We supply and service instruments for water, food and power-station laboratories. Our customers want dissolved ions measured on two lines of analysis at once, so we ask for the design of a bench-top ion chromatography system.

1. Volume: 800 systems a year.
2. Two independent channels, each with a steady flow of up to 8 mL/min at up to 350 bar.
3. It makes its own eluent from pure water; nobody mixes reagents by hand.
4. It works unattended through at least 70 capped vials of 10 mL, 22 mm across and about 50 mm high.
5. Both channels are read by conductivity, and one also by light absorption from 210 to 700 nm.
6. Columns and detectors are held at two separate temperatures, down to 15 °C in a room at 20 °C. Conductivity cells reach 60 °C at 1 mL/min.
7. It takes columns of 4 × 250 mm and guard columns of 4 × 50 mm (12 mm outside), 1/16 inch tubing with 10-32 coned fittings, IEC C13 mains cords and USB B leads.
8. Bench space: 1,500 mm wide, 950 mm high and 700 mm deep, not counting leads, hoses and bottles behind.
9. At most 140 kg in all, and 45 kg for anything lifted in one piece.
10. Mains of 100 to 240 V, 600 W in use, and electrical safety to IEC 61010-1.
11. Leaks are caught and reported. Vials, columns and wearing parts are reached from the front, without unstacking anything.
12. Works cost: 15,000 euros a system, without columns.
13. The maker will have what instrument firms usually have: machining, sheet metal, painting and plating, plastics and rubber moulding, printing, and board assembly, with outside suppliers for castings, forgings, extrusions, springs, glass and gears.

**Design reasoning**

**Little power, much pressure**

8 mL/min at 350 bar is only 35 MPa × 0.133 mL/s = 4.7 W of hydraulic work. The hard parts are even flow, tight seals, and liquid kept away from mains.

**Five units in three stacks**

A single cabinet would weigh about 124 kg, nearly three times the lifting limit. Five units side by side would take 445 + 445 + 444 + 222 + 222 = 1,778 mm of a 1,500 mm bench. So the autosampler stands on the column compartment, the dual pump on the eluent generator, and the optical detector alone. The heaviest unit is 38 kg. Two steel ties join the pump to the generator, against a hand that leans on the pump's open carrier.

The housings are 1.5 mm steel, laser cut and bent: press tools would be slow to pay back at 800 a year. The fronts curve two ways, which a brake can't do, so they are moulded in 3 mm ABS V0 with 1.5° of draft.

The cost aim decides two things here. Pump and generator use the same design of housing and door, and two main board types serve all five units.

In every unit a wall parts the wet front from the supply and board. The optical unit's one wet part sits over its own leak tray, but spray could still reach the mains, so a splash wall of 1.5 mm steel stands behind the optics. Its slots let the lamps' cooling air pass: they open 4,700 mm², against 3,200 mm² of louvres beside the lamps. They lie behind the spectrograph, out of straight spray from the flow cell. The lamp supply starts its deuterium lamp with hundreds of volts before this wall, so the supply, its plug and the lamp's terminals need splash covers.

**Even flow from two pistons**

A single piston stops delivering while it refills. A syringe pump avoids that, but a 30-minute run needs 240 mL: with a 30 mm bore that is a 340 mm stroke at 25 kN. Two small pistons in series win.

Each piston is 3.175 mm across, so it carries 35 MPa × 7.92 mm² = 277 N. The primary advances 8 mm in half a turn; the secondary moves 4.9 mm, stores the surplus and gives it back during the refill. The sum is an even 63 µL a turn, or 10 mL/min at 160 rpm.

The primary cam rises at most 5.1 mm per radian. With about 60 N of return spring, the shaft needs (277 + 60) N × 5.1 mm = 1.7 N m, against 2.2 N m rated. The stepper's 1.2 N m through a 16:60 belt gives 4.5 N m at standstill. At 8 mL/min the motor turns at about 475 rpm, where a stepper on 24 V has much less, so that margin must be tested. The shaft's bearings, of the 5 kN class, see about 0.35 kN from the pistons.

Cams are milled from 16MnCr5 and case-hardened; shaft and rods are turned from 42CrMo4. Dowels line up the milled aluminium bush blocks with 6 mm steel side plates.

Pressure lifts each head with 35 MPa × 31.7 mm² = 1.1 kN, shared by two M4 screws. A cross hole at least doubles the 35 MPa round the cylinder, to about the strength of unfilled PPSU. The heads meet only water, so they are turned and milled from glass-filled PPS. Its strength and fatigue as stock must still be tested.

**Making eluent at full pressure**

Water passes under ion exchange membranes below a 1 L electrolyte bottle. If pressure reached the whole 18 mm stack, it would lift with 8.9 kN. A 7 mm chamber cuts this to 1.35 kN, and a threaded bolt clamps with 3 kN at 9 N m.

Apart from the pods that hold this chamber, all that we machine for eluent or sample is unfilled PPSU, since PEEK stock is dearer. In these pods the hoop stress round the chamber is about 38 MPa, and more where three passages enter its floor, against some 70 MPa of strength in PPSU. That is a thin margin for a lasting load. A burst could hurt someone, so the pods are PEEK. Its 100 MPa or so clears a doubled 76 MPa, but not the tripled 114 MPa that a hole can cause, so each pod needs a steel ring pressed round it; its size, and a new place for the spanner flats that now lie beside the chamber, have to be worked out, then burst and creep tested.

**Every vial comes to one needle line**

A square field of 81 vials at 24 mm pitch needs two needle strokes of about 200 mm, and its rear rows are loaded past the gantry. A carousel brings each vial to the front window. Three trays hold 27 each, on rings of 98, 124 and 150 mm radius, all crossed by a needle line 80 mm before the centre.

- Carousel: 2.5 kg at 0.125 m, accelerated at 8 rad/s², needs 0.3 N m. It is rated at 1.3 N m, through a 16:100 belt.
- Traverse: about 1 kg at 1 m/s² plus friction is a few newtons, against 26 N.
- Needle lift and syringe: a split septum takes perhaps 20 N, against 60 N from a 2 mm lead screw. The screw locks itself, so there is no brake. Its 60 N can also drive the needle into a finger, so the window, open at the front and the right side, needs a clear door over both, with a notch for the sample tube and a switch that cuts the sampler's drives. How it hangs and opens past that tube, and how the switch cuts the motors' current without the controller, have to be worked out.

Traverse, lift and syringe run on 9 mm profile rails. Trays are moulded polypropylene; gantry and deck are bent sheet.

**Two climates behind two doors**

The lower zone holds injection valves, guards and columns; the upper holds suppressors and conductivity cells. A compressor would add refrigerant and vibration, and the 600 W limit argues for small coolers, so each zone has one 48 W Peltier module between two finned sinks. Aluminium liners spread the cold, and one moulded foam body surrounds both.

Each cell sits on an 8 W heater in a foam jacket. At an estimated loss of 0.14 W/K it rises 8 / 0.14 = 57 K.

The optical lamps give off 35 W, too much for a cooled zone, so they have their own unit. An 8 mm aluminium plate keeps lamps, flow cell and spectrograph in line.

**What is bought**

Bought parts include motors, belts, rails, valves, pistons, seals, check cartridges, columns, membranes, degassers, lamps, spectrograph and power supplies. Their makers already hold the tolerances that 800 systems a year can't pay to develop.

**Leads, tubes and drains**

Each unit has a fused, switched inlet and a 24 V supply; the compartment has two. Leads to the pump and generator carriers hang in loops for 250 mm of travel. Tubes cross between units near the front edges. Six leak trays fall towards a sensor and a drain, and hoses run back between the feet.

**Building and reaching it**

Pump drives, cartridges, suppressors and the needle gantry are built aside, then fitted. The sampler's deck drops in before its lid, and its rear panel with the electrics goes on last. The units are then stacked, tied and plumbed in order of flow.

Pump heads face the open door. Columns lift out of spring clips, and the flow cell comes out through a hatch. The rear cartridge is still 77 mm inside the housing when its carrier is out, so the front one must go first.

**Check against the brief**

1. 800 a year: met in the choice of processes; no sheet metal needs a press tool.
2. Flow: met in volume, 10 mL/min by displacement against 8; its steadiness is to be tested, since water compresses before it is delivered. 350 bar: open until the pods have their rings, then to be tested, above all burst and creep of the PEEK pods, fatigue of the heads and the pump motor's torque at full flow.
3. Eluent from water: provided; its concentration is to be tested.
4. Vials: met, 81 against 70. Unattended running isn't shown: 70 half-hour runs at 8 mL/min take 16.8 L a channel, so bottles and cartridges have to be sized.
5. Detection: met, conductivity on both channels and 190 to 800 nm on one, for 210 to 700.
6. Zones at 15 °C: to be tested; we estimate 9.5 and 11.5 °C, give or take 2 K. Cells at 60 °C: to be tested; the sum gives 72 °C from a 15 °C zone. Missed for the optical flow cell, whose unit has no temperature control; its holder needs a controlled Peltier module, and insulation from the plate, lamp house and spectrograph that it now touches or nearly touches. The size of both has to be worked out.
7. Interfaces: met, with clips for 12 mm columns, 10-32 coned ports, C14 inlets for C13 cords, and USB B sockets.
8. Space: met, about 1,336 of 1,500 mm wide over the vent coil, 833 of 950 mm high over the keypad and 612 of 700 mm deep.
9. Mass: met, 124 of 140 kg in all and 38 of 45 kg for the heaviest unit.
10. Mains: met, 90 to 265 V for 100 to 240. 600 W: to be tested, since six 150 W supplies could deliver 900 W. IEC 61010-1: missed until the window door, the splash covers and the pods' rings are in, then to be tested.
11. Leaks: missed where tubes pass beside the trays or between units, so those tubes need sleeves that end over a tray, and wider slots and door gaps to let them through, and the sleeves' bore and fall and the gaps' sizes have to be worked out; elsewhere caught and reported. Front access: missed for the sampler's belts, which are changed from below or under the lid and need front hatches, still to be sized, and a carousel motor that can be loosened through its hatch, still to be worked out; missed too for the optical lamps, which need their unit's cover off and must get a front hatch that switches them off (its size for hand and key has to be worked out, and a nearer place for the lamps' plugs, which sit behind their supply); met for vials, columns and pump seals, and for cartridges in the order above; to be tested for the sampler's syringe, whose barrel sits just above the window.
12. Cost: not costed, so the 15,000 euros stay open until every part is priced. Shared housings and boards, laser-cut sheet and PPSU serve it.
13. Processes: as listed, but for case-hardening and plastic welding; the buyer has to say who does them.

Other trade-offs: keypads and status boards are glued on and hard to replace. Columns have no slide-out tray. The control board's bridge chips are estimated at 144 °C of 150 °C allowed, in 45 °C air, which must be tested.

The model that follows doesn't yet have the window door, the flow cell's temperature control, the tubes' sleeves with their wider gaps, the pods' rings, the splash covers for lamp and supply, or the front hatches for lamps and belts with the changes behind them; all must be made before release.

design.py (build123d, millimetres) builds the pieces and their assembly, and ends with product, the parts list, where each made piece names the folder of its shop programs. Its other words: bodies: what moves as one, the first standing still; joins: how the copies of a body hold; joints: a tree, each at 0 in the pose drawn; stops: copies that meet at the end of a range; couples: gears, screws, belts and cables; followers: pushed along until they touch; springs: their two ends; cables: drawn only; order: each copy with the way it comes from, and how far; show: about six seconds of the product at work; yearly: how many are made in a year; spec: the ratings, loads, sizes and flows of such a product; drives: what moves each axis; tools: tool points with their payload. Part 1 of 7:

FILE: design.py
"""Ion chromatography system: autosampler on the column compartment, dual pump on the eluent generator, and an optical detector."""

import math
from collections import defaultdict, namedtuple
from functools import cache

from build123d import *


X, Y, Z = Vector(1, 0, 0), Vector(0, 1, 0), Vector(0, 0, 1)
ORIGIN = (0, 0, 0)

# Threads: major diameter and pitch. 4.83 is 10-32 UNF, the port of 1/16 inch tubing; 6.35 is 1/4-28 UNF
PITCH = {3: 0.5, 4: 0.7, 4.83: 0.794, 5: 0.8, 6: 1, 6.35: 0.907, 8: 2, 10: 1, 20: 1.5}
CLEAR = {3: 3.4, 4: 4.5, 5: 5.5}
SEAT_FIT, BUSH_FIT, PIN_FIT = 0.01, 0.04, 0.02  # interference of the bearings' seats (M7), of the bushes (r7) and of the pins
PORT, PORT_THREAD, PORT_DEEP, PORT_PILOT, PORT_FLOOR = 4.83, 4.5, 5.7, 1.65, 11  # coned port: thread, cone, and a pilot whose floor stops the tube; as shallow as the cone's cutter needs
PORT_CONE, FITTING_THREAD = 40, 4  # the standard 10-32 coned port for 1/16 inch tube
PASSAGE, PASSAGE_REACH = 1.2, 13  # the finest drill that reaches through a port
TUBE, WASHER_T = 1.6, 0.8
SEALING_T, SEALING_FREE = 0.42, 0.5  # the anodes' washers as clamped and as sold

# Modules. Each has its origin under the middle of the sheet metal's front edge
Case = namedtuple("Case", "w h d front bow tilt")  # width, height, depth; the front's depth, its bow over the height, the tilt of its brow
TOWER = Case(222, 400, 514, 48, 14, 40)
COMPARTMENT = Case(445, 405, 524, 46, 13, 40)
SAMPLER = Case(445, 343, 488, 48, 12, 25)
OPTICS = Case(444, 159, 463, 40, 8, 25)
FOOT_D, FOOT_H, FOOT_SIDE, FOOT_FRONT, FOOT_REAR = 30, 15, 34, 60, 30
TOWER_AT, COMPARTMENT_AT, SAMPLER_AT, OPTICS_AT = (111, 32), (-355, 55), (-355, 102), (-879, 73)

# Sheet metal. Each blank is brushed on both faces before it is bent or coated, which breaks its cut edges 0.2 to 0.5
SHEET, RELIEF = 1.5, 1.5
SILL, EAVE, RETURN = 25, 24, 16  # flanges of chassis, tops and bulkheads
SILL_SCREW, EAVE_SCREW, SCREW_END = 12, 14, 40
CLINCH_HOLE, CLINCH_BODY = {3: 4.2, 5: 6.4}, {3: (6.3, 1.5), 5: (8.7, 2)}
STANDOFF_D, STANDOFF_H, EARTH_STUD, GROMMET_HOLE, TUBE_HOLE, CABLE_RISE = 4.2, 8, 4, 20, 12, 12.5
TOOTHED_T, TAG_T = {3: 0.4, 4: 0.5}, 0.8
LOUVRE_W, LOUVRE_PITCH = 5, 9
TUBE_SLOT = (9, 7)  # depth, height
TOWER_SLOT_Z, VENT_SLOT_Z, SPARE_SLOT_Z = 182, 69, 148  # in both sides, in the hinge side, in the latch side

# Rear walls: x and z of what they carry
Rear = namedtuple("Rear", "supplies board fans inlet earth usb")
TOWER_REAR = Rear([(0, 125)], (0, 230), [(0, 325)], (60, 42), (10, 42), (-55, 42))
WIDE_REAR = Rear([(-130, 90)], (25, 98), [(160, 110)], (175, 37), (125, 37), (25, 30))
COMPARTMENT_REAR = WIDE_REAR._replace(supplies=[(-130, 90), (-130, 215)], fans=[(160, 110), (160, 300)])
SAMPLER_REAR = WIDE_REAR._replace(inlet=(-110, 200), earth=(-160, 200), usb=(25, 40))
FUSES, FUSES_AT, FUSES_SCREWS = (90, 50, 22), (25, 215), 70
SUPPLY, SUPPLY_HOLES = (159, 97, 30), (120, 70)
BOARD, BOARD_HOLES, BOARD_T, BOARD_CORNER = (130, 90), (120, 80), 1.6, 2
BOARD_PLUGS = {"24 V": (-58, -4), "USB": (22.5, -38), "keypad": (41, -38), **{f"sensor {k + 1}": (11.5 * k - 48, -38) for k in range(6)}, **{f"output {k + 1}": (58, 9.5 * k - 27) for k in range(4)}}
MOTOR_PLUGS = {f"motor {k + 1}": (26 * k - 42, 38) for k in range(4)}
CONTROL_PLUGS = {"Peltier 1": (-44, 37), "Peltier 2": (-22, 37), **{f"current {k + 1}": (14 * k, 38) for k in range(4)}, **{f"data {k + 1}": BOARD_PLUGS[f"sensor {k + 5}"] for k in range(2)}}
FAN, FAN_T, FAN_HOLES, FAN_BORE, GRILLE_T = 80, 25, 71.5, 76, 1.6
INLET_CUT, INLET_SCREWS, INLET_SOCKET_Y, CONNECTOR_L = (27.5, 47.5), 40, -14, 52  # IEC 60320 C14 and C13
USB_CUT, USB_SCREWS = (13, 12), 28  # USB B

# Moulded fronts
WALL, DRAFT, RIM, CORNER, EDGE, PLAN_BOW = 3, 1.5, 2.5, 6, 3, 6
COVE, BAR_COVE = WALL / 2, 1.2  # radii of the inside corners; the bar's is as large as its tips allow
SHUT_OFF = 3  # the lean of an opening's edges, along which core and cavity shut on each other
BROW = {40: 27, 25: 30}  # slant height at each tilt
KEYPAD_WIDE, KEYPAD_NARROW, KEYPAD_H, KEYPAD_T, KEYPAD_WALL, LENS_END = 310, 165, 25, 8, 1.8, 5
GATE_POCKET, GATE_POCKET_DEEP = (5, 3), 0.6  # in the fronts, under the gates of keypad and badge
STATUS, STATUS_T = (96, 14), 1.0
LAMPS_X, KEY_X, STATUS_PLUG_X, KEYPAD_LEAD_X = (-16, -2, 12, 26), -36, 43, 56
BADGE_W, BADGE_H, BADGE_T, BADGE_SINK = 48, 58, 2.5, 1.2
Boss = namedtuple("Boss", "d hole draft")
SMALL_BOSS, LARGE_BOSS = Boss(5.6, 2.3, 0.1), Boss(8.4, 3.35, 0.55)  # for tapping screws of 2.9 and 4.2
MAGNET_D, MAGNET_T, MAGNET_BOSS = 8, 3, 11  # about 10 N each on the painted sheet
GRIP_Z, GRIP_L, GRIP_W, GRIP_DEEP, GRIP_PROUD = 160, 126, 20, 12, 6
SEAM_Z, SEAM_GAP, CREASE_Z, OPTICS_CREASE_Z, CREASE = 160, 2, 283, 34, (2.5, 1.2)
BAR_L, BAR_H, BAR_GAP, BAR_KEYS_X, BAR_SCREWS_X = 335, 28, 1.2, 60, 90
SCOOP_FROM, SCOOP_L, SCOOP_W = 35, 64, 95
SCOOP_DEEP = 20
SCOOP_R = (SCOOP_W ** 2 / 4 + SCOOP_DEEP ** 2) / (2 * SCOOP_DEEP)
PAD_W, PAD_T, PAD_SQUEEZE, PAD_PLATE_T, PAD_RIBS_X, PAD_LAP, PAD_R = 356, 12, 3, 2, (-160, -70, 70, 160), 2, 6
PAD_Y = PAD_SQUEEZE - PAD_T
WINDOW_Z, WINDOW_BACK, POST_W, POST_DEEP = (90, 227), 110, 36, 32
SAMPLER_BOSSES, LID_SLEEVE = [(-170, 25), (0, 25), (170, 25), (-40, 312), (70, 312)], (4.3, 6, 2)

# Concealed hinges
HINGE_IN, HINGE_OUT, HINGE_W, HINGE_BARREL, HINGE_LEAF, HINGE_ARM = 6.5, 12, 20, 2.8, 2.5, 3
HINGE_SCREWS_Y, LEAF_SCREWS = (18, 32), (14, 24)
NOTCH_X, NOTCH_Y, NOTCH_W = (1.5, HINGE_IN + 1), -5.5, 5  # the floor of the door's notch for the arm, from the pin
SWING = {"right": 100, "bottom": 80, "top": 110}  # by the edge that a door hangs on
HINGE_TORQUE = {"right": 1.5, "bottom": 0.5, "top": 0.8}  # N m; the upper door's pair holds its weight
TOWER_HINGES_Z, FLAP_HINGES_X = (113, 313), 197
TOWER_MAGNET, FLAP_MAGNET = (-92, 384), 15

# Towers and their slide-out carriers
TOWER_BULKHEAD_Y, TOWER_GROMMETS = 452, [(-50, 235), (50, 235), (88, 345)]
SLIDE_FRAME_W, SLIDE_FRAME_H, SLIDE_Y, SLIDE_Z = 180, 48, 8, 28
SLIDE_L, SLIDE_H, SLIDE_T, SLIDE_TRAVEL, SLIDE_SCREWS = 350, 35, 10, 250, (40, 310)
CARRIER_W = SLIDE_FRAME_W - 2 * SHEET - 2 * SLIDE_T
CARRIER_Z, CARRIER_H, CARRIER_LIP = 10, 72, 20
PANEL_Y, PANEL_FLANGE, PANEL_LOW, PUMP_PANEL_TOP, GENERATOR_PANEL_TOP = 85, 60, 27, 372, 215
PANEL_SCREWS = [(100, 72), (132, 56)]
FRAME_SCREWS = [(x, y) for x in (-50, 50) for y in (100, 330)]
BOTTLE_AT, BOTTLE_SEAT, ROOF_CLIPS_Y = (48, 36), (29, 33, 5.5), 270
DEGASSER, DEGASSER_SCREWS, DEGASSERS_AT = (56, 76, 21), 86, [(-38, 78), (38, 78)]
TIES_X, TIE_W, TIE_Z = 92, 20, (360, 16)  # the screws' heights on the lower and on the upper tower
TOWER_BALLASTS = [(x, 320) for x in (-15, -45, 15, 45)]

# Motors and belts
Motor = namedtuple("Motor", "side length holes thread pilot shaft reach")
NEMA17 = Motor(42.3, 40, 31, 3, 22, 5, 24)
NEMA17_SCREW = Motor(42.3, 34, 31, 3, 22, 8, 100)
NEMA23 = Motor(56.4, 56, 47.14, 4, 38.1, 8, 25)
LEAD, NUT_D, NUT_T, NUT_BARREL, NUT_L, NUT_HOLES = 2, 22, 3.5, 10.2, 15, 16  # Tr8 x 2
Belt = namedtuple("Belt", "pitch width land back groove face flange hub")  # hub: its length on a pulley
GT2 = Belt(2, 6, 0.254, 0.376, 0.75, 7, 1, 7)
HTD3 = Belt(3, 9, 0.381, 0.8, 1.28, 10.3, 1.2, 7.5)
Pulley = namedtuple("Pulley", "belt teeth bore hub screw")
CAROUSEL_PINION, CAROUSEL_WHEEL = Pulley(GT2, 16, 5, 14, 3), Pulley(GT2, 100, 10, 25, 4)
TRAVERSE_PINION = Pulley(GT2, 20, 5, 16, 3)
PUMP_PINION, PUMP_WHEEL = Pulley(HTD3, 16, 8, 18, 3), Pulley(HTD3, 60, 10, 33, 4)
CAROUSEL_CENTRES, TRAVERSE_CENTRES, PUMP_CENTRES = 208.3, 220, 90.6  # belts of 536, 480 and 300
TIGHTEN = 3  # slots for the motors, to tighten the belts
Rail = namedtuple("Rail", "length screws")  # the screws count from the middle
TRAVERSE_RAIL, LIFT_RAIL, SYRINGE_RAIL = Rail(220, (-100, -40, 20, 100)), Rail(120, (-50, -10, 50)), Rail(110, (-40, 0, 40))
RAIL_W, RAIL_H, RAIL_PITCH, CARRIAGE, CARRIAGE_HOLES = 9, 6.5, 20, (29, 20, 10), (10, 15)
SENSOR, SENSOR_EYE = (16, 8, 6), 8

# Leak trays. The floor falls to the middle of the front, where the sensor's prism hangs behind a standpipe
DRIP_H, DRIP_WALL, DRIP_FALL, DRIP_SUMP, DRIP_DRAFT = 13, 2, 1 / 50, 0.5, 1
Drip = namedtuple("Drip", "x y w l spigot screws h", defaults=[DRIP_H])  # the middle of the front edge, width, length, the drain's length under it, screws other than the sensor's, and the rim's height
DRAIN_Y, DRAIN_D, DRAIN_BORE, DRAIN_TOP, DRAIN_HOLE, HOSE_D, LEAK_Y, PRISM_L = 14, 9, 5, 5, 16, 8, 38, 9
TOWER_DRIP = Drip(0, 7, 149, 350, 5.5, [(-50, 344), (50, 344)])

# Pumps: the origin lies on the panel's rear face, between the two pistons
PUMPS_Z, PISTONS_X, PISTON_D, STROKE = (160, 270), 25, 3.175, 8
PUMP_W, PLATE_T, PLATE_L, BLOCK_H = 90, 6, 250, 64
FRONT_BLOCK_T, GUIDE_Y, GUIDE_T, BLOCK_SCREWS_Z, STAY_Y, STAY_D = 24, 70, 16, 22, 168, 16
DOWEL_D, DOWEL_L, DOWELS_Z = 4, 12, 10
CAM_Y, CAM_PITCH_R, CAM_T, CAMSHAFT_D, COLLAR_D, KEY = 125, 27, 8, 12, 18, 4
KEY_DEEP, KEYWAY, CAM_PLAY, FLAT = 2.5, 1.8, 0.02, 0.5  # DIN 6885; flats for set screws
CAM_BEARING, CAM_BEARING_FLANGE = (12, 28, 8), (30.5, 2)
CAM_SENSOR_Z, PULLEY_X, STUB_L = 22, 52, 20
ROLLER_D, ROLLER_PIN, FORK_GAP = 16, 5, 8.4
ROD_NOSE, ROD_NOSE_L, ROD_D, ROD_ROLLER, ROD_L = 10, 56, 20, 92, 103
FRONT_BUSH, GUIDE_BUSH = (10, 14, 16), (20, 24, 16)
SPRING_D, SPRING_WIRE, SPRING_FREE, SPRING_COILS = 16, 1.6, 54, 8
ROD_Y = CAM_Y - CAM_PITCH_R - ROD_ROLLER
SPRING_L = ROD_Y + ROD_NOSE_L - FRONT_BLOCK_T
PISTON_L, PISTON_HOLDER = 38, 6
WASH_D, WASH_FLATS, WASH_T, WASH_PORT_Z, SPIGOT_D, SPIGOT_H = 44, 30, 16, 9.5, 12, 2
HEAD_D, HEAD_FLATS, HEAD_T, HEAD_PORT_Z, HEAD_SCREWS_X, CYLINDER_D, CYLINDER_L = 40, 28, 38, 18.5, 14, 3.5, 21
SEAL_D, SEAL_T, SEAL_SQUEEZE, BACKUP_T, WASH_SEAL_Z, RETAINER_D, RETAINER_T = 6.35, 3.5, 0.12, 2, 4, 9, 1
SEAL_ROOM, SEAL_MOUTH, SEAL_LEAD = 0.2, 6.9, 20  # a gland's length beyond its seal, and the diameter and angle of its lead-in
SEAL_LEAD_L = round((SEAL_MOUTH - SEAL_D) / 2 / math.tan(math.radians(SEAL_LEAD)), 2)
CHECK_SEAT_R, CHECK_PASSAGE, CHECK_D, CHECK_L, HOLDER_D, HOLDER_FLATS, HOLDER_L = 7, 2, 6, 8, 14.5, 13, 22
PRIME_NOSE, PRIME_SEAT_Z, PRIME_PASSAGE, PRIME_THREAD, WASTE_PORT_Z = (18, 12), 29, 2.5, 10, 31.5
KNOB_D, KNOB_RING, KNOB_RING_Z, KNOB_GROOVE, KNOB_BORE = 28, (3, 1.2), 6, (3.1, 1.5), 5
LEAD_IN_D, PRIME_SEAT_D, PRIME_CONE, KNOB_TIP = 6, 3, 60, (2, 3.8)  # the O-ring's lead-in, the seat and the knob's tip have the same cone
HOLDER_THREAD, KNOB_THREAD = (3.5, 9), (14, 7)  # start and length
WASH_RING, WASH_RING_ROOM = (9, 1), 0.8
TRANSDUCERS_AT, WASH_PUMP_AT, PANEL_UNIT_SCREWS = [(-52, 215), (-52, 325)], (35, 338), 34
PUMP_GROMMET = (52, 215)
GUARD_Y, GUARD_SCREWS_Y, GUARD_SCREW_Z, GUARD_STEP_Z, GUARD_TOP = (147, 335), (160, 235), 72, 90, 313

# Eluent cartridges: the origin lies under the cup's shoulder
STAND_W, STAND_Y, STAND_Z, STAND_SCREWS, CARTRIDGES_Y = 140, (112, 333), 60, [(165, 50), (315, 50)], (168, 277)
CUP_D, CUP_H, CUP_WALL, CUP_FOOT_D, CUP_FOOT_H = 92, 72, 2, 62, 14
CAP_T, CAP_SPIGOT, NECK_D, NECK_SINK, RESERVOIR_D, RESERVOIR_H = 17, 3, 72, 6, 100, 190
PODS_X, POD_D, POD_H, POD_DEEP, POD_FLATS = 20, 36, 48, 34, (32, 16)
POD_RING, POD_CHAMBER, POD_PORTS, POD_INLETS_R, POD_PORT_TILT = (5, 1), (7, 0.8), (0, -120, 120), 1.7, 20  # the ports lean apart from the chamber's floor
SIEVE_HOLE, SIEVE_HOLES_R = 1.5, 2.8
GASKET_T, GASKET_FREE = 1, 1.25  # as clamped, and as sold
BOLT_D, BOLT_KEY, POD_NUT, STACK_D, STACK_T, SIEVE_T, ANODE_Y = 20, 8, (24, 5), 18, 4, 8, 25
FILL_H, ANODE_D, ANODE_L, ANODE_THREAD, TERMINAL_H, ROD_OUT = 138, 2, 60, 10, 4, 14
REMOVER_L, TRAP, TRAPS_AT, GENERATOR_GROMMET = 30, (20, 70), [(-40, 180), (40, 180)], (0, 198)
UNION_L, UNIONS_AT, CARTRIDGE_PLUG_L, CARTRIDGE_PLUGS_AT = 28, [(-14, 160), (14, 160)], 40, [(-62, 178), (-62, 267)]

# Column compartment
FRAME_SCREWS_Z, SIDE_SLOTS, SIDE_VENTS = (39, 112, 180, 233, 310), [(30, 80), (30, 297)], [(256, 309, 225, 268), (256, 309, 297, 358)]
SPARE_PORTS, SPARE_PORT_D = [(30, 193), (30, 209)], 6
SIDE_SEAM, STRAP_SCREW = 1, (460, 298)
STRAP_W, STRAP_END, STRAP_STUDS, STRAP_STUDS_Z = 40, 10, 20, 266
ZONE_W, ZONE_Y, ZONES_Z, ZONE_BULKHEAD_Y = 340, (4, 190), [(30, 138), (182, 375)], 213.5
FOAM_W, FOAM_Z, FOAM_GAP, FOAM_GROOVE = 430, (10, 395), 3, (10, 36)
PELTIERS_Z, PELTIER, PELTIER_T, PELTIER_SCREWS = (86, 328), 40, 4, (27, 15)
SINK_H, SINK_BASE, SINK_POST, SINK_FINS, SINK_FIN, SINK_FIN_PITCH = 30, 6, 8, 8, 1.6, 6
ZONE_SENSORS, ROOF_LEAD_X, LINER_PADS, LINER_PAD = [(60, 66), (60, 300)], 116, [(-150, 20), (150, 20)], (12, 6)
BALLASTS_AT, BALLAST_HOLES, BALLAST_L = [(-10, 390), (-10, 430)], (18.3, 19.8), 50
LINER_SCREWS_X, LINER_SCREW_DOWN, ZONE_LEADS, BULKHEAD_SCREWS_X = 155, 16, [(-60, 50), (-60, 300)], 150
Valve = namedtuple("Valve", "head long ports side drive screws")
INJECTOR, SYRINGE_VALVE = Valve(26, 22, 6, 44, 95, 35), Valve(24, 22, 2, 38, 60, 31)
INJECTORS_AT, SPOOLS_AT, SPOOL_D, SPOOL_T = [(-110, 92), (110, 92)], [(-63, 112), (63, 112)], 36, 12
COLUMN_D, COLUMN_L, GUARD_L, COLUMNS_Y, COLUMN_CLIPS_X, GUARDS_AT = 12, 250, 50, (68, 92), 90, [(-100, 116), (100, 116)]
CLIP_T, CLIP_W, CLIP_RISE, ZONE_DRIP = 0.6, 10, 4, Drip(0, 14, 332, 170, 26, GUARDS_AT)
DETECTORS_X, DETECTOR_Z, DETECTOR, DETECTOR_FLANGE, DETECTOR_GROMMET = 80, 198, (120, 80, 88), 18, (8, 35)
DETECTOR_BOARD, DETECTOR_BOARD_HOLES, DETECTOR_BOARD_Z = (104, 42), (94, 32), 65
DETECTOR_PLUGS = {"data": (-33, -15), "heater": (-36, 15), "thermistor": (-26, 15), "cell": (36, 15)}
SUPPRESSOR, SUPPRESSOR_BASE_T, SUPPRESSOR_Z, SUPPRESSOR_SCREWS, MEMBRANES_T = (100, 36, 14), 10, 66, (72, 27), 2
BACKING_T, CLAMP_BAR, CLAMP_SCREWS, CLAMP_PITCH = 6, (9, 4), 5, 22  # screws to a bar
SUPPRESSOR_DOWEL, SUPPRESSOR_DOWELS = (3, 16), (92, 10)
CHAMBER, REGENERANT_X, REGENERANT_HOLES_Y = (64, 14, 0.5), 24, 5
ELUENT_X, ELUENT_BORE, ELUENT_CHANNEL = 40, 0.5, (82, 4.5, 0.12)  # 44 microlitres between the membranes
CELL, CELL_AT, CELL_SCREWS, REMOVER_AT = (25, 25, 14), (-28, 21), 22, (32, 16)
CELL_CELSIUS = 60  # the highest set point
HEATER_D, HEATER_T, HEATER_CORE, HEATER_ROD, THERMISTOR, THERMISTOR_X = 40, 22, 30, (6, 20), (3, 20), 7
HEATER_LEADS, HEATER_SPACER_D = (2 * THERMISTOR_X + 8, 8), 6
JACKET_D, JACKET_FLOOR, JACKET_SLIT = 51, 6, 5

# Autosampler
LID_H, SAMPLER_LIP = 43, 32
DECK_W, DECK_Y, DECK_Z, DECK_FOOT, DECK_SCREWS_X = 434, (26, 452), 38, 18, 120
BULKHEAD_EARTH = (-160, 280)
SAMPLER_BULKHEAD_Y, SAMPLER_GROMMETS, UPRIGHT_TOP, UPRIGHT_SCREWS_Z = 435.5, [(60, 90), (60, 250)], 339, (280, 320)
CAROUSEL_Y, CAROUSEL_R, CAROUSEL_Z, CAROUSEL_T = 205, 166, 49, 3
SPINDLE_BEARING, HUB_D, HUB_FLANGE, HUB_L, HUB_SCREWS_R = (10, 26, 8), 34, (56, 4), 21, 22.5
SPINDLE_FLANGE, SPINDLE_PILOT, SPINDLE_SCREWS_R, SHIM_T, INDEX_R = (44, 6), 12, 16, 1, 50
VIAL_D, VIAL_H, VIAL_FOOT, VIAL_RINGS = 22, 50, 16, [(150, 11, 10.3), (124, 9, 12.3), (98, 7, 15.7)]  # radius, vials to a tray, degrees apart
TRAY_R, TRAY_H, TRAY_WALL, TRAY_GAP, TRAY_PEGS, TRAY_BASE_T = (62, 166), 41, 2.5, 1, (74, 35), 2
TRAY_GRIP, TRAY_FIN = (75, 16, 20), (64.6, 2.8, 25, 11)  # radius, width, degrees to each side; the fin's height
COVER_R, COVER_Z, COVER_NOSE, COVER_LIP, COVER_LUGS, COVER_LUG_R = 178, 115, (-121, -23, 23), 8, (60, 135, 200), 186
NEEDLE_X, NEEDLE_Y, NEEDLE_TIP_Z, TRAVERSE, LIFT = 175, 125, 115, (-148, 22), 70
PORT_BLOCK, PORT_SCREWS_Y, PORT_STEP_Z, WELL_D, WELL_DEEP = (40, 30, 62), 8, 28, 6, 58
BEAM_Y, BEAM_Z, BEAM_SCREWS_Z, UPRIGHT_FLANGE, UPRIGHT_SCREWS_X = 166, 242, (256, 326), 28, 205
BEAM_GROMMET = (-110, 290)
UPRIGHT_L = SAMPLER_BULKHEAD_Y - BEAM_Y - SHEET
UPRIGHT_Y = SAMPLER_BULKHEAD_Y - UPRIGHT_L / 2
TRAVERSE_RAIL_AT, TRAVERSE_PINION_AT, TRAVERSE_SENSOR = (70, 262), (-50, 318), (186, 285)
BRACKET_T, BRACKET_X, BRACKET_Z, LIFT_SCREW_X, BRACKET_CARRIAGE_X = 2, (-62, 8), (114, 300), -20, -45  # from the needle
LIFT_RAIL_Z, LIFT_CARRIAGE_Z, LIFT_SENSOR_Z, ARM_T, ARM_Z = 228, 255, 276, 3, (193, 288)
CLAMP_X, CLAMP_W, CLAMP_H, CLAMP_SCREWS_Y, CLAMP_GRIP, BELT_SLIT, TOOTH_D = -53, 16, 16, (136, 145), 8, 0.8, 1.2
SYRINGE_AT, SYRINGE_D, SYRINGE_Z, SYRINGE_TRAVEL = (-134, 12), 10, (230, 306), (-15, 45)
SYRINGE_FRAME_X, SYRINGE_FRAME_Y, SYRINGE_BOTTOM, SYRINGE_VALVE_Z = -157, 24, 137, 318
VALVE_NOTCH = (36, 11)  # in the lid's front flange: its width, and how far it reaches above the valve's axis
SYRINGE_COVER, SYRINGE_COVER_STEP, SYRINGE_COVER_TOP = (-117, -64, 3, 195), (115, 12), 238  # left, right, front, rear
SYRINGE_SCREW_AT, SYRINGE_MOTOR_Z, SYRINGE_RAIL_AT, SYRINGE_SENSOR = (-131, 50), 245, (85, 186), (66, 204)
PUSHER_Z, PUSHER_H, PUSHER_NOSE, SYRINGE_COVER_SCREWS, COIL_AT = 175, 18, 12, [(35, 150), (35, 225)], (80, 180)
SHELF_SCREWS, SYRINGE_STOP_Y, STUD_FLATS = [(36, 234), (64, 234)], 68, 5.5
DECK_GROMMETS, SAMPLER_TUBES = [(62, 290), (130, 400)], [(-160, 60), (160, 60)]
SAMPLER_DRIP, DECK_DRAIN, LID_CLIP, BELT_HATCH = Drip(0, 3, 426, 425, 5.5, [], 18), (44, 12, 48), (-20, 50), (298, 80, 270)
WIPE_HATCH, RIM_DRAINS, RIM_DRAIN = (-20, 60, 52), (-145, -40, 5, 35, 60, 120, 145, 180), (40, 10)  # left, right and rear; angles round the carousel, and the slots' size
RIM_STOPS_R, RIM_STOPS, RIM_STOP_H = 160, (-60, -10), 10

# Optical detector
OPTICS_VENTS = [(122, 201, 77, 117), (362, 444, 77, 117)]
BENCH, BENCH_Y, BENCH_SCREWS = (380, 260, 8), 50, [(x, y) for x in (-175, 175) for y in (100, 295)]
LIGHT_Y, LIGHT_H, LIGHT_D = 105, 30, 6
LAMP_HOUSE, LAMP_HOUSE_X, LAMP_D, LAMP_DEEP, BULB_D, BULB_DEEP = (70, 60, 55), -75, 30, 45, 14, 16
FLOW_CELL, FLOW_CELL_X, WINDOW_D, WINDOW_T, WINDOW_THREAD, LIGHT_PATH, LIGHT_BORE = (28, 26, 26), -20, 8, 2, 4, 10, 1.3  # 13 microlitres
CELL_HOLDER_W, CELL_HOLDER_BACK, CELL_PLAY, FLOW_CELL_HOLES, CELL_DOWEL = 39.8, 12, 0.2, 18, (3, 10)
WINDOW_GASKET_T, WINDOW_GASKET_FREE = 0.2, 0.25  # as clamped and as sold
FEED_X, FEED_AT, FEED_GROOVE = 2, (2, 1), (1.5, 0.4)  # the outlet's port along the beam, its feed hole beside and above it, and the groove's width and depth
SPECTROGRAPH, SPECTROGRAPH_AT, LAMP_SUPPLY, LAMP_SUPPLY_AT = (160, 150, 70), (80, 145), (120, 80, 35), (-90, 240)
OPTICS_HATCH, OPTICS_DRIP = (-20, 50, 80, 56), Drip(FLOW_CELL_X, 19, 38, 98, 5.5, [])
SPLASH_Y, SPLASH_GROMMETS, SPLASH_SLOTS = 325, [(-80, 35), (180, 45)], (90, 25)  # the slots' middle, and the height of the lowest


# ---------------------------------------------------------------- features

def seat(at, way=Z, across=None):
    """A place whose z points along way."""
    way = Vector(way)
    return Plane(at, x_dir=across or (Y if abs(way.X) > 0.9 else X), z_dir=way).location


def around(x, y, z=0, at=ORIGIN):
    """The corners of a rectangle x by y (or x by z, y by z) about at."""
    a, b, c = at
    return sorted({(a + i * x / 2, b + j * y / 2, c + k * z / 2) for i in (-1, 1) for j in (-1, 1) for k in (-1, 1)})


def polar(r, angle, z=0, at=(0, 0)):
    return at[0] + r * math.cos(math.radians(angle)), at[1] + r * math.sin(math.radians(angle)), z


def block(x0, x1, y0, y1, z0, z1, mode=Mode.ADD):
    with Locations(((x0 + x1) / 2, (y0 + y1) / 2, (z0 + z1) / 2)):
        Box(abs(x1 - x0), abs(y1 - y0), abs(z1 - z0), mode=mode)


def pins(points, way, d, length, mode=Mode.ADD):
    with Locations(*[seat(p, way) for p in points]):
        Cylinder(d / 2, length, align=(Align.CENTER, Align.CENTER, Align.MIN), mode=mode)


def holes(points, way, d, depth):
    pins(points, way, d, depth, Mode.SUBTRACT)


def pierce(points, way, d, t=SHEET):
    """Holes through a sheet, from points on either of its faces."""
    holes([Vector(p) - Vector(way) * (t + 0.1) for p in points], way, d, 2 * t + 0.2)


def nut_holes(piece, t=SHEET):
    with Locations(*[seat(p, way) for points, way in NUTS[piece] for p in points]):
        Cylinder(CLINCH_HOLE[3] / 2, t, align=(Align.CENTER, Align.CENTER, Align.MAX), mode=Mode.SUBTRACT)


def core_of(d):
    return round((d - PITCH[d]) * 20) / 20


def tapped(points, way, d, depth, drilled=None):
    holes(points, way, d, depth)
    holes(points, way, core_of(d), drilled or depth + 3 * PITCH[d])


def cone_depth(r):
    """How far under a port's face its cone has that radius."""
    return PORT_DEEP + (core_of(PORT) / 2 - r) / math.tan(math.radians(PORT_CONE / 2))


def ports(points, way, reach=PASSAGE_REACH, passage=PASSAGE):
    """10-32 ports for 1/16 inch tube: the cone closes the nut's nose on the tube, which stands on the pilot's floor."""
    tapped(points, way, PORT, PORT_THREAD, PORT_DEEP)
    with Locations(*[seat(Vector(p) + way * PORT_DEEP, way) for p in points]):
        Cone(core_of(PORT) / 2, PORT_PILOT / 2, cone_depth(PORT_PILOT / 2) - PORT_DEEP, align=(Align.CENTER, Align.CENTER, Align.MIN), mode=Mode.SUBTRACT)
    holes(points, way, PORT_PILOT, PORT_FLOOR)
    holes(points, way, passage, reach)


def flats(across, z0, z1):
    """Two flats that look along y."""
    for s in (-1, 1):
        block(-across, across, s * across / 2, s * across, z0, z1, Mode.SUBTRACT)


def slots(points, way, size, radius=1, t=SHEET, across=None):
    """Rounded rectangles through a sheet."""
    with BuildSketch(*[Plane(seat(p, way, across)) for p in points]) as cut:
        SlotOverall(*size) if 2 * radius >= size[1] else RectangleRounded(*size, radius)
    extrude(cut.sketch, amount=t + 0.1, both=True, mode=Mode.SUBTRACT)


def outline(points):
    with BuildSketch() as sketch:
        with BuildLine():
            Polyline(*points, close=True)
        make_face()
    return sketch.sketch


def turned(*profile):
    """A solid turned about z from (radius, z) corners."""
    revolve(Plane.XZ * outline(profile), Axis.Z)


def ring(bore, d, length, z=0, lead=0):
    r, top = d / 2, z + length
    rim = [(r - lead, z), (r, z + lead), (r, top - lead), (r - lead, top)] if lead else [(r, z), (r, top)]
    turned((bore / 2, z), *rim, (bore / 2, top))


def folded(points, axis, start, end, t=SHEET):
    """A strip folded at right angles with an inner radius of t. points: one of its faces across the axis; the metal lies to their left."""
    corners = [Vector(p) for p in points]
    ways = [(b - a).normalized() for a, b in zip(corners, corners[1:])]
    lefts = [Z.cross(way) * t for way in ways]
    other = [p + shift for p, shift in zip(corners, [lefts[0], *(a + b for a, b in zip(lefts, lefts[1:])), lefts[-1]])]
    with BuildPart() as strip:
        with BuildSketch({"x": Plane.YZ.offset(start), "y": Plane.XZ.offset(-end), "z": Plane.XY.offset(start)}[axis]) as section:
            add(outline(corners + other[::-1]))
            for k, (a, b) in enumerate(zip(ways, ways[1:]), 1):
                outer, inner = (corners[k], other[k]) if a.cross(b).Z > 0 else (other[k], corners[k])
                fillet(section.vertices().sort_by_distance(inner)[0], t)
                fillet(section.vertices().sort_by_distance(outer)[0], 2 * t)
        extrude(amount=end - start)
    return strip.part


def pan(w, d, left=0, right=0, front=0, rear=0, at=Plane.XY):
    """A sheet w by d outside, about x = 0 and from y = 0, with flanges of those heights bent up and the corners relieved."""
    gap = 2 * SHEET + RELIEF
    with BuildPart() as tray:
        add(folded([(-w / 2, left)] * bool(left) + [(-w / 2, 0), (w / 2, 0)] + [(w / 2, right)] * bool(right), "y", gap * bool(front), d - gap * bool(rear)))
        add(folded([(0, front)] * bool(front) + [(0, 0), (d, 0)] + [(d, rear)] * bool(rear), "x", gap * bool(left) - w / 2, w / 2 - gap * bool(right)))
    return tray.part.moved(at.location)


def hanging(y, top):
    """Where a pan lies that stands upright with its flanges to the rear: its own front edge is the top one."""
    return Plane((0, y, top), x_dir=X, z_dir=Y)


def drafted(sketch, y0, y1, draft=DRAFT):
    """A sketch across y, drawn from y0 to y1 with draft."""
    with BuildPart() as prism:
        extrude(Plane.XZ.offset(-y0) * sketch, amount=abs(y1 - y0), dir=Y * math.copysign(1, y1 - y0), taper=draft)
    return prism.part


def cove(room, opening, radius=COVE):
    """Rounds the corners of a moulding's room, all but those of the side that is open."""
    rim, faces_at = room.faces().sort_by(Axis(ORIGIN, opening))[-1].edges(), defaultdict(list)
    for face in room.faces():
        for edge in face.edges():
            faces_at[edge].append(face)

    def corner(edge):
        a, b = (face.normal_at(edge @ 0.5) for face in faces_at[edge])
        return a.get_angle(b) > 10 and not room.part.is_inside(edge @ 0.5 + (a - b).normalized())

    fillet([edge for edge, faces in faces_at.items() if len(faces) == 2 and edge not in rim and corner(edge)], radius)


def panel(x0, x1, z0, z1, radius):
    with BuildSketch() as sketch:
        with Locations(((x0 + x1) / 2, (z0 + z1) / 2)):
            RectangleRounded(x1 - x0, z1 - z0, radius)
    return sketch.sketch


def lens(length, high, grow=0, z=0):
    """Two long arcs that run into small round ends."""
    a, b = length / 2 - LENS_END, high / 2 - LENS_END
    drop = (a * a - b * b) / (2 * b)
    r, turn = LENS_END + grow, math.atan2(a, drop)
    x, y = a + r * math.sin(turn), r * math.cos(turn)
    with BuildSketch() as sketch:
        with BuildLine():
            for s in (-1, 1):
                ThreePointArc((-x, z + s * y), (0, z + s * (high / 2 + grow)), (x, z + s * y))
                ThreePointArc((s * x, z - y), (s * (a + r), z), (s * x, z + y))
        make_face()
    return sketch.sketch


# ---------------------------------------------------------------- moulded fronts
# Each *_body gives the solid front, or with an inset the room inside it

def depth(case, x, z):
    """How far the front stands before the sheet metal."""
    return case.front - PLAN_BOW * (2 * x / case.w) ** 2 - case.bow * (2 * z / case.h - 1) ** 2


@cache
def bowed(case, inset):
    half = case.w / 2 + 10 - inset
    with BuildPart() as slab:
        for z in (-10, case.h / 2, case.h + 10):
            with BuildSketch(Plane.XY.offset(z)):
                with BuildLine():
                    arc = ThreePointArc(*[(x, inset - depth(case, x, z)) for x in (-half, 0, half)])
                    Polyline(arc @ 1, (half, 10), (-half, 10), arc @ 0)
                make_face()
        loft()
    return slab.part


def brow(case):
    """The flat that slopes back along the top edge and carries the keypad."""
    tilt, slant = math.radians(case.tilt), BROW[case.tilt]
    low = case.h - slant * math.cos(tilt)
    up = Vector(0, math.sin(tilt), math.cos(tilt))
    return Plane(Vector(0, -depth(case, 0, low), low) + up * slant / 2, x_dir=X, z_dir=X.cross(up))


def badge_seat(case):
    z = case.h - BROW[case.tilt] * math.cos(math.radians(case.tilt)) - 2 - BADGE_H / 2
    rise = depth(case, 0, z + 0.5) - depth(case, 0, z - 0.5)
    return Plane((0, -depth(case, 0, z), z), x_dir=X, z_dir=(0, -1, -rise)).offset(-BADGE_SINK)


def shield(grow=0):
    w, h = BADGE_W / 2 + grow, BADGE_H / 2 + grow
    with BuildSketch() as sketch:
        with BuildLine():
            Line((w, h), (-w, h))
            RadiusArc((-w, h), (0, -h), -1.5 * BADGE_H)
            RadiusArc((0, -h), (w, h), -1.5 * BADGE_H)
        make_face()
        fillet(sketch.vertices(), 2)
    return sketch.sketch


def front_body(case, inset, z0, z1):
    with BuildPart() as body:
        add(drafted(panel(inset - case.w / 2, case.w / 2 - inset, z0 + inset, z1 - inset, CORNER - inset), bool(inset) - RIM, -case.front - 5))
        add(bowed(case, inset), mode=Mode.INTERSECT)
        if not inset:
            fillet(body.faces().sort_by(Axis.Y)[0].edges(), EDGE)
        if z1 == case.h:
            split(bisect_by=brow(case).offset(-inset), keep=Keep.BOTTOM)
    return body.part


def hinge_seats(case, edge):
    """The hinges of a door: z along the pin, x toward that edge of the door, y into the module."""
    if edge == "right":
        return [Pos(case.w / 2 - HINGE_IN, -HINGE_OUT, z) for z in TOWER_HINGES_Z]
    z, out = (case.h - HINGE_IN, Z) if edge == "top" else (HINGE_IN, -Z)
    return [seat((x, -HINGE_OUT, z), out.cross(Y), out) for x in (-FLAP_HINGES_X, FLAP_HINGES_X)]


def leaf_points(hinges):
    return [(at * Pos(-x, -HINGE_LEAF / 2, 0)).position for at in hinges for x in LEAF_SCREWS]


def hinge_points(hinges):
    return [(at * Pos(HINGE_IN, HINGE_OUT + y, 0)).position for at in hinges for y in HINGE_SCREWS_Y]


def flap_magnets(z):
    return [(x, 0, z) for x in (-FLAP_HINGES_X, FLAP_HINGES_X)]


def cones(points, d, length, taper, mode=Mode.ADD):
    """Cones that point to the front and grow by a half angle of taper."""
    for p in points:
        with Locations(seat(p, -Y)):
            Cone(d / 2, d / 2 + length * math.tan(math.radians(taper)), length, align=(Align.CENTER, Align.CENTER, Align.MIN), mode=mode)


def front_shell(case, body, screws, boss=SMALL_BOSS, magnets=(), ribs=None, rim=RIM, radius=COVE):
    """The wall between the body and its room, with bosses for screws and magnets, cored down to the wall, and ribs for the plate of a foam pad."""
    def bosses(screws, length):
        for p in screws:
            cones([p], boss.d, length, 0.6)
            cones([p], boss.hole, length, -boss.draft, Mode.SUBTRACT)
        for p in magnets:
            cones([p], MAGNET_BOSS, length, 0.6)
            cones([p], MAGNET_D - 1, length, -0.6, Mode.SUBTRACT)

    with BuildPart() as inside:
        bosses(screws, case.front + 10)
        for x in PAD_RIBS_X if ribs else ():
            add(drafted(panel(x - 1.2, x + 1.2, *ribs, 0.5), -case.front - 4, PAD_Y - PAD_PLATE_T, 0.7))
    with BuildPart() as room:
        add(body(WALL))
        cove(room, Y, radius)
        add(inside.part, mode=Mode.SUBTRACT)
    with BuildPart() as shell:
        add(body(0))
        add(room.part, mode=Mode.SUBTRACT)
        if rim:  # what stands above the rim
            bosses([p for p in screws if Vector(p).Y > -rim], rim)
        if magnets:
            holes(magnets, -Y, MAGNET_D + 0.3, MAGNET_T)
    return shell.part


def hinge_notches(hinges):
    return [drafted(panel(*NOTCH_X, -NOTCH_W / 2, NOTCH_W / 2, 0.4), NOTCH_Y, HINGE_OUT, -SHUT_OFF).moved(at) for at in hinges]


def gate_pocket(on, y, taper):
    """Room for the vestige of a gate, under a piece that is glued on."""
    with BuildSketch(on) as pocket:
        with Locations((0, y)):
            Rectangle(*GATE_POCKET)
    extrude(pocket.sketch, amount=GATE_POCKET_DEEP, dir=-on.z_dir, taper=taper, mode=Mode.SUBTRACT)


def keypad_and_badge_seats(case):
    extrude(badge_seat(case) * shield(0.2), amount=BADGE_SINK + 1, dir=badge_seat(case).z_dir, mode=Mode.SUBTRACT)
    gate_pocket(badge_seat(case), (BADGE_H - GATE_POCKET[1]) / 2 + 0.2, 15)
    gate_pocket(brow(case), (KEYPAD_WALL - KEYPAD_H) / 2, 45)
    with Locations(seat(brow(case).origin + X * KEYPAD_LEAD_X, -Y)):
        Cone(2.8, 3.2, 16, mode=Mode.SUBTRACT)  # for the keypad's lead


def crease(case, z):
    with BuildPart() as line:
        block(-case.w, case.w, -case.front - 5, -RIM - 8, z - CREASE[0] / 2, z + CREASE[0] / 2)
        add(bowed(case, CREASE[1]), mode=Mode.SUBTRACT)
    add(line.part, mode=Mode.SUBTRACT)


@cache
def tower_door_body(inset):
    edge = -TOWER.w / 2 + 1.3
    face = depth(TOWER, edge + GRIP_W / 2, GRIP_Z)
    hollow, lip = (GRIP_L ** 2 / (8 * rise) for rise in (GRIP_DEEP, GRIP_PROUD))
    left = edge + WALL + 0.2 - 3 * inset
    with BuildPart() as fin:
        add(drafted(panel(edge, edge + WALL, GRIP_Z - GRIP_L / 2, GRIP_Z + GRIP_L / 2, 1), 8 - face, -face - 8))
        pins([(-TOWER.w, lip - face - GRIP_PROUD + 1, GRIP_Z)], X, 2 * lip, TOWER.w, Mode.INTERSECT)
    with BuildPart() as finger:
        turned((0, left - 0.6), (hollow - 20, left - 0.6), (hollow + inset, left), (hollow + inset, edge + GRIP_W + inset), (hollow - 20, edge + GRIP_W + inset + 12), (0, edge + GRIP_W + inset + 12))
        if not inset:
            fillet(finger.edges().filter_by(GeomType.CIRCLE).sort_by(SortBy.RADIUS)[-2:], COVE)
    with BuildPart() as body:
        add(front_body(TOWER, inset, 0, TOWER.h))
        add(finger.part.moved(seat((0, GRIP_DEEP - face - hollow, GRIP_Z), X)), mode=Mode.SUBTRACT)
        if not inset:
            add(fin.part)
    return body.part


def make_tower_door():
    hinges = hinge_seats(TOWER, "right")
    with BuildPart() as door:
        add(front_shell(TOWER, tower_door_body, leaf_points(hinges), magnets=[(TOWER_MAGNET[0], 0, TOWER_MAGNET[1])]))
        add(hinge_notches(hinges), mode=Mode.SUBTRACT)
        keypad_and_badge_seats(TOWER)
    return door.part


@cache
def flap_body(inset, side):
    """The compartment's upper (side 1) or lower (side -1) door, cut out round the bar. The scoop is open at its deep end, where the fingers hook behind the front wall and pull with about 30 N."""
    seam = SEAM_Z + side * SEAM_GAP / 2
    lip, tip = (Vector(0, -depth(COMPARTMENT, 0, z), z) for z in (SEAM_Z + side * SCOOP_FROM, SEAM_Z + side * (SCOOP_FROM + SCOOP_L)))
    way = (tip - lip).rotate(Axis.X, side * math.degrees(math.asin(SCOOP_DEEP / (tip - lip).length))).normalized()
    start = lip + X.cross(way) * side * (SCOOP_R - SCOOP_DEEP)
    with BuildPart() as body:
        add(front_body(COMPARTMENT, inset, *((seam, COMPARTMENT.h) if side > 0 else (0, seam))))
        add(drafted(lens(BAR_L, BAR_H, BAR_GAP + inset + 0.9, SEAM_Z), -COMPARTMENT.front - 4, 0, 1), mode=Mode.SUBTRACT)
        holes([start], way, 2 * (SCOOP_R + inset), SCOOP_L + 30)
    return body.part


def pad_span(side):
    low, high = ZONES_Z[side > 0]
    return low - PAD_LAP, high + PAD_LAP


def make_upper_door():
    hinges = hinge_seats(COMPARTMENT, "top")
    with BuildPart() as door:
        add(front_shell(COMPARTMENT, lambda inset: flap_body(inset, 1), leaf_points(hinges), magnets=flap_magnets(SEAM_Z + FLAP_MAGNET), ribs=(ZONES_Z[1][0] + 6, ZONES_Z[1][1] - 6)))
        add(hinge_notches(hinges), mode=Mode.SUBTRACT)
        keypad_and_badge_seats(COMPARTMENT)
        crease(COMPARTMENT, CREASE_Z)
    return door.part


def make_lower_door():
    hinges = hinge_seats(COMPARTMENT, "bottom")
    with BuildPart() as door:
        add(front_shell(COMPARTMENT, lambda inset: flap_body(inset, -1), leaf_points(hinges), magnets=flap_magnets(SEAM_Z - FLAP_MAGNET), ribs=(ZONES_Z[0][0] + 6, ZONES_Z[0][1] - 6)))
        add(hinge_notches(hinges), mode=Mode.SUBTRACT)
    return door.part


@cache
def door_bar_body(inset):
    with BuildPart() as body:
        add(drafted(lens(BAR_L, BAR_H, -inset, SEAM_Z), bool(inset), -COMPARTMENT.front - 4, 1))
        add(bowed(COMPARTMENT, inset - 1), mode=Mode.INTERSECT)
    return body.part


def bar_screws(y=0):
    return [(x, y, SEAM_Z) for x in (-BAR_SCREWS_X, BAR_SCREWS_X)]


def make_door_bar():
    """The dark bar between the doors. Magnets shut the doors, so its two keys are moulded in"""
    with BuildPart() as keys:
        for x in (-BAR_KEYS_X, BAR_KEYS_X):
            block(x - 1, x + 1, -COMPARTMENT.front - 5, -RIM, SEAM_Z - BAR_H, SEAM_Z + BAR_H)
        add(bowed(COMPARTMENT, 0), mode=Mode.SUBTRACT)
    with BuildPart() as bar:
        add(front_shell(COMPARTMENT, door_bar_body, bar_screws(), LARGE_BOSS, rim=0, radius=BAR_COVE))
        add(keys.part, mode=Mode.SUBTRACT)
    return bar.part


@cache
def sampler_front_body(inset):
    low, high, far = WINDOW_Z[0] - inset, WINDOW_Z[1] + inset, -SAMPLER.front - 4
    with BuildPart() as body:
        add(front_body(SAMPLER, inset, 0, SAMPLER.h))
        add(drafted(panel(POST_W - SAMPLER.w / 2 - inset, SAMPLER.w, low, high, 3 + inset), far, 0), mode=Mode.SUBTRACT)
        add(drafted(panel(-SAMPLER.w, 0, low + inset / 10, high - inset / 10, 3), far, inset - POST_DEEP), mode=Mode.SUBTRACT)  # the post's coves run out on its steps
    return body.part


def make_sampler_front():
    with BuildPart() as front:
        add(front_shell(SAMPLER, sampler_front_body, [(x, 0, z) for x, z in SAMPLER_BOSSES], LARGE_BOSS))
        keypad_and_badge_seats(SAMPLER)
    return front.part


@cache
def optics_door_body(inset):
    return front_body(OPTICS, inset, 0, OPTICS.h)


def make_optics_door():
    hinges = hinge_seats(OPTICS, "bottom")
    with BuildPart() as door:
        add(front_shell(OPTICS, optics_door_body, leaf_points(hinges), magnets=flap_magnets(OPTICS.h - 2 * FLAP_MAGNET)))
        add(hinge_notches(hinges), mode=Mode.SUBTRACT)
        keypad_and_badge_seats(OPTICS)
        crease(OPTICS, OPTICS_CREASE_Z)
    return door.part


@cache
def keypad_body(inset, length):
    with BuildPart() as body:
        extrude(Pos(0, 0, -bool(inset)) * lens(length, KEYPAD_H, -inset), amount=KEYPAD_T - inset + bool(inset), taper=5)
        fillet(body.edges().group_by(Axis.Z)[-1], 2.4 - inset)
    return body.part


def make_keypad(length):
    with BuildPart() as keypad:
        add(keypad_body(0, length))
        add(keypad_body(KEYPAD_WALL, length), mode=Mode.SUBTRACT)
        holes([(x, 0, KEYPAD_T) for x in LAMPS_X], -Z, 3, KEYPAD_WALL)
        holes([(KEY_X, 0, KEYPAD_T)], -Z, 6, KEYPAD_WALL)
    return keypad.part


def make_badge():
    with BuildPart() as badge:
        extrude(shield(), amount=BADGE_T, dir=Z, taper=5)
    return badge.part


def make_door_pad(side, thick):
    """The foam, or the plate behind it."""
    low, high = pad_span(side)
    with BuildPart() as pad:
        with BuildSketch():
            RectangleRounded(PAD_W, high - low, PAD_R)
        extrude(amount=thick)
    return pad.part


# ---------------------------------------------------------------- housings

def feet_points(case):
    return [p for y in (FOOT_FRONT, case.d - FOOT_REAR) for p in around(case.w - 2 * FOOT_SIDE, 0, at=(0, y, 0))]


def sill_screws(case):
    return [(SCREW_END, SILL_SCREW), (case.d - SCREW_END, SILL_SCREW)]


def eave_screws(case):
    return [(y, case.h - EAVE_SCREW) for y, _ in sill_screws(case)]


def on_side(x, spots):
    return [(x, y, z) for y, z in spots]


def on_both(x, spots):
    return on_side(-x, spots) + on_side(x, spots)


def on_wall(y, spots, w=0, h=0):
    """Points on an upright wall: the spots, or patterns w by h about them."""
    return [p for x, z in spots for p in around(w, 0, h, (x, y, z))]

def on_floor(z, spots):
    return [(x, y, z) for x, y in spots]


def rear_screws(case, inside=0):
    return on_wall(case.d - inside, [(0, case.h - EAVE_SCREW)], case.w - 2 * SCREW_END)


def socket_screws(rear, y):
    return on_wall(y, [rear.inlet], INLET_SCREWS) + on_wall(y, [rear.usb], USB_SCREWS)


def ballast_seats(tower):
    """The resistors lie on the compartment's floor, and stand on the rear of a tower's bulkhead."""
    return [seat(p, Y, Z) for p in on_wall(TOWER_BULKHEAD_Y + SHEET, TOWER_BALLASTS)] if tower else [Pos(p) for p in on_floor(SHEET, BALLASTS_AT)]


def ballast_screws(tower, rise):
    return [(at * Pos(p)).position for at in ballast_seats(tower) for p in around(*BALLAST_HOLES, at=(0, 0, rise))[::3]]


def tie_screws(y):
    return on_wall(y, [(0, z) for z in TIE_Z], 2 * TIES_X)


def drain_at(drip, z=0):
    return drip.x, drip.y + DRAIN_Y, z


def leak_screw(drip, z=0):
    return drip.x, drip.y + LEAK_Y, z


def drip_screws(drip, z=0):
    return [leak_screw(drip, z), *on_floor(z, drip.screws)]


def louvres(x, field):
    """Upright slots that fill a field (y0, y1, z0, z1) of a side, in rows."""
    y0, y1, z0, z1 = field
    rows, count = round((z1 - z0) / 40), int((y1 - y0) / LOUVRE_PITCH) + 1
    high = (z1 - z0) / rows
    slots([(x, (y0 + y1) / 2 + (i - (count - 1) / 2) * LOUVRE_PITCH, z0 + (k + 0.5) * high) for i in range(count) for k in range(rows)], X, (high - 3, LOUVRE_W), LOUVRE_W / 2, across=Z)


def rear_openings(case, rear):
    """The holes and cut-outs of the electrics."""
    pierce(on_wall(case.d, rear.supplies, *SUPPLY_HOLES) + rear_screws(case) * (case != OPTICS), Y, CLEAR[3])
    pierce(on_wall(case.d, [rear.board], *BOARD_HOLES), Y, STANDOFF_D)
    pierce(on_wall(case.d, rear.fans, FAN_HOLES, FAN_HOLES), Y, 5.8)
    pierce(on_wall(case.d, [rear.earth]), Y, EARTH_STUD)
    slots(on_wall(case.d, [rear.inlet]), Y, INLET_CUT)
    slots(on_wall(case.d, [rear.usb]), Y, USB_CUT)
    for k in range(4):  # the fans' grilles
        rise = (k + 0.5) * LOUVRE_PITCH
        slots(on_wall(case.d, rear.fans, 0, 2 * rise), Y, (round(2 * math.sqrt((FAN_BORE / 2) ** 2 - rise ** 2)), LOUVRE_W), LOUVRE_W / 2)


def chassis(case, drip, rear=None):
    """Floor, sills and rear wall. Without the wall it has a sill for a rear panel, and a lip for the front."""
    with BuildPart() as sheet:
        if rear:
            add(pan(case.w - 2 * SHEET, case.d, SILL, SILL, 0, case.h - 2 * SHEET))
            rear_openings(case, rear)
        else:
            add(pan(case.w - 2 * SHEET, case.d - SHEET, SILL, SILL, SAMPLER_LIP, SILL))
        pierce(feet_points(case), Z, CLINCH_HOLE[5])
        pierce([drain_at(drip)], Z, DRAIN_HOLE)
    return sheet.part


def top(case, front, w=None, skirt=EAVE):
    return pan(w or case.w - 2 * SHEET, case.d - SHEET, skirt, skirt, front, EAVE, Plane((0, 0, case.h), x_dir=-X, z_dir=-Z))


def side(case, screws, high=None):
    with BuildPart() as sheet:
        block(-SHEET / 2, SHEET / 2, 0, case.d, 0, high or case.h)
        pierce(on_side(0, sill_screws(case) + screws), X, CLEAR[3])
    return sheet.part


def bulkhead(w, y, low, high, head=0):
    """An upright pan, screwed down by its lower flange."""
    return pan(w, high - low, RETURN, RETURN, head, RETURN, hanging(y, high))


def bulkhead_screws(y, x, z=0):
    return around(2 * x, 0, at=(0, y + RETURN - 6, z))


def make_tower_chassis():
    with BuildPart() as sheet:
        add(chassis(TOWER, TOWER_DRIP, TOWER_REAR))
        nut_holes("Tower chassis")
        pierce(on_floor(0, FRAME_SCREWS) + bulkhead_screws(TOWER_BULKHEAD_Y, FRAME_SCREWS[-1][0]), Z, CLEAR[3])
        slots([(0, y, 0) for y in range(TOWER_BULKHEAD_Y - 54, TOWER_BULKHEAD_Y + 1 - LOUVRE_PITCH, LOUVRE_PITCH)], Z, (120, LOUVRE_W), LOUVRE_W / 2)  # air comes in from below
    return sheet.part


def make_tower_top():
    with BuildPart() as sheet:
        add(top(TOWER, EAVE))
        nut_holes("Tower top")
    return sheet.part


def slotted_side(screws, slot_z):
    """Sides and top are separate sheets, since a cover of this depth would strike the brake's ram"""
    with BuildPart() as sheet:
        add(side(TOWER, eave_screws(TOWER) + screws))
        slots([(0, 0, z) for z in (*TOWER_HINGES_Z, TOWER_SLOT_Z, slot_z)], X, (2 * TUBE_SLOT[0], TUBE_SLOT[1]), TUBE_SLOT[1] / 2)
    return sheet.part


def make_tower_side():
    """It carries the door. The vent tubes lie in its lowest slot, behind the sweep of the door's rim."""
    return slotted_side([(y, z) for y in HINGE_SCREWS_Y for z in TOWER_HINGES_Z], VENT_SLOT_Z)


def make_tower_latch_side():
    return slotted_side([], SPARE_SLOT_Z)


def make_tower_bulkhead():
    with BuildPart() as sheet:
        add(bulkhead(TOWER.w - 4 * SHEET - 1, TOWER_BULKHEAD_Y, SHEET, TOWER.h - 3 * SHEET))
        nut_holes("Tower bulkhead")
        pierce(on_wall(TOWER_BULKHEAD_Y, TOWER_GROMMETS), Y, GROMMET_HOLE)
        slots([(0, TOWER_BULKHEAD_Y, 90 + k * LOUVRE_PITCH) for k in range(8)], Y, (120, LOUVRE_W), LOUVRE_W / 2)
    return sheet.part
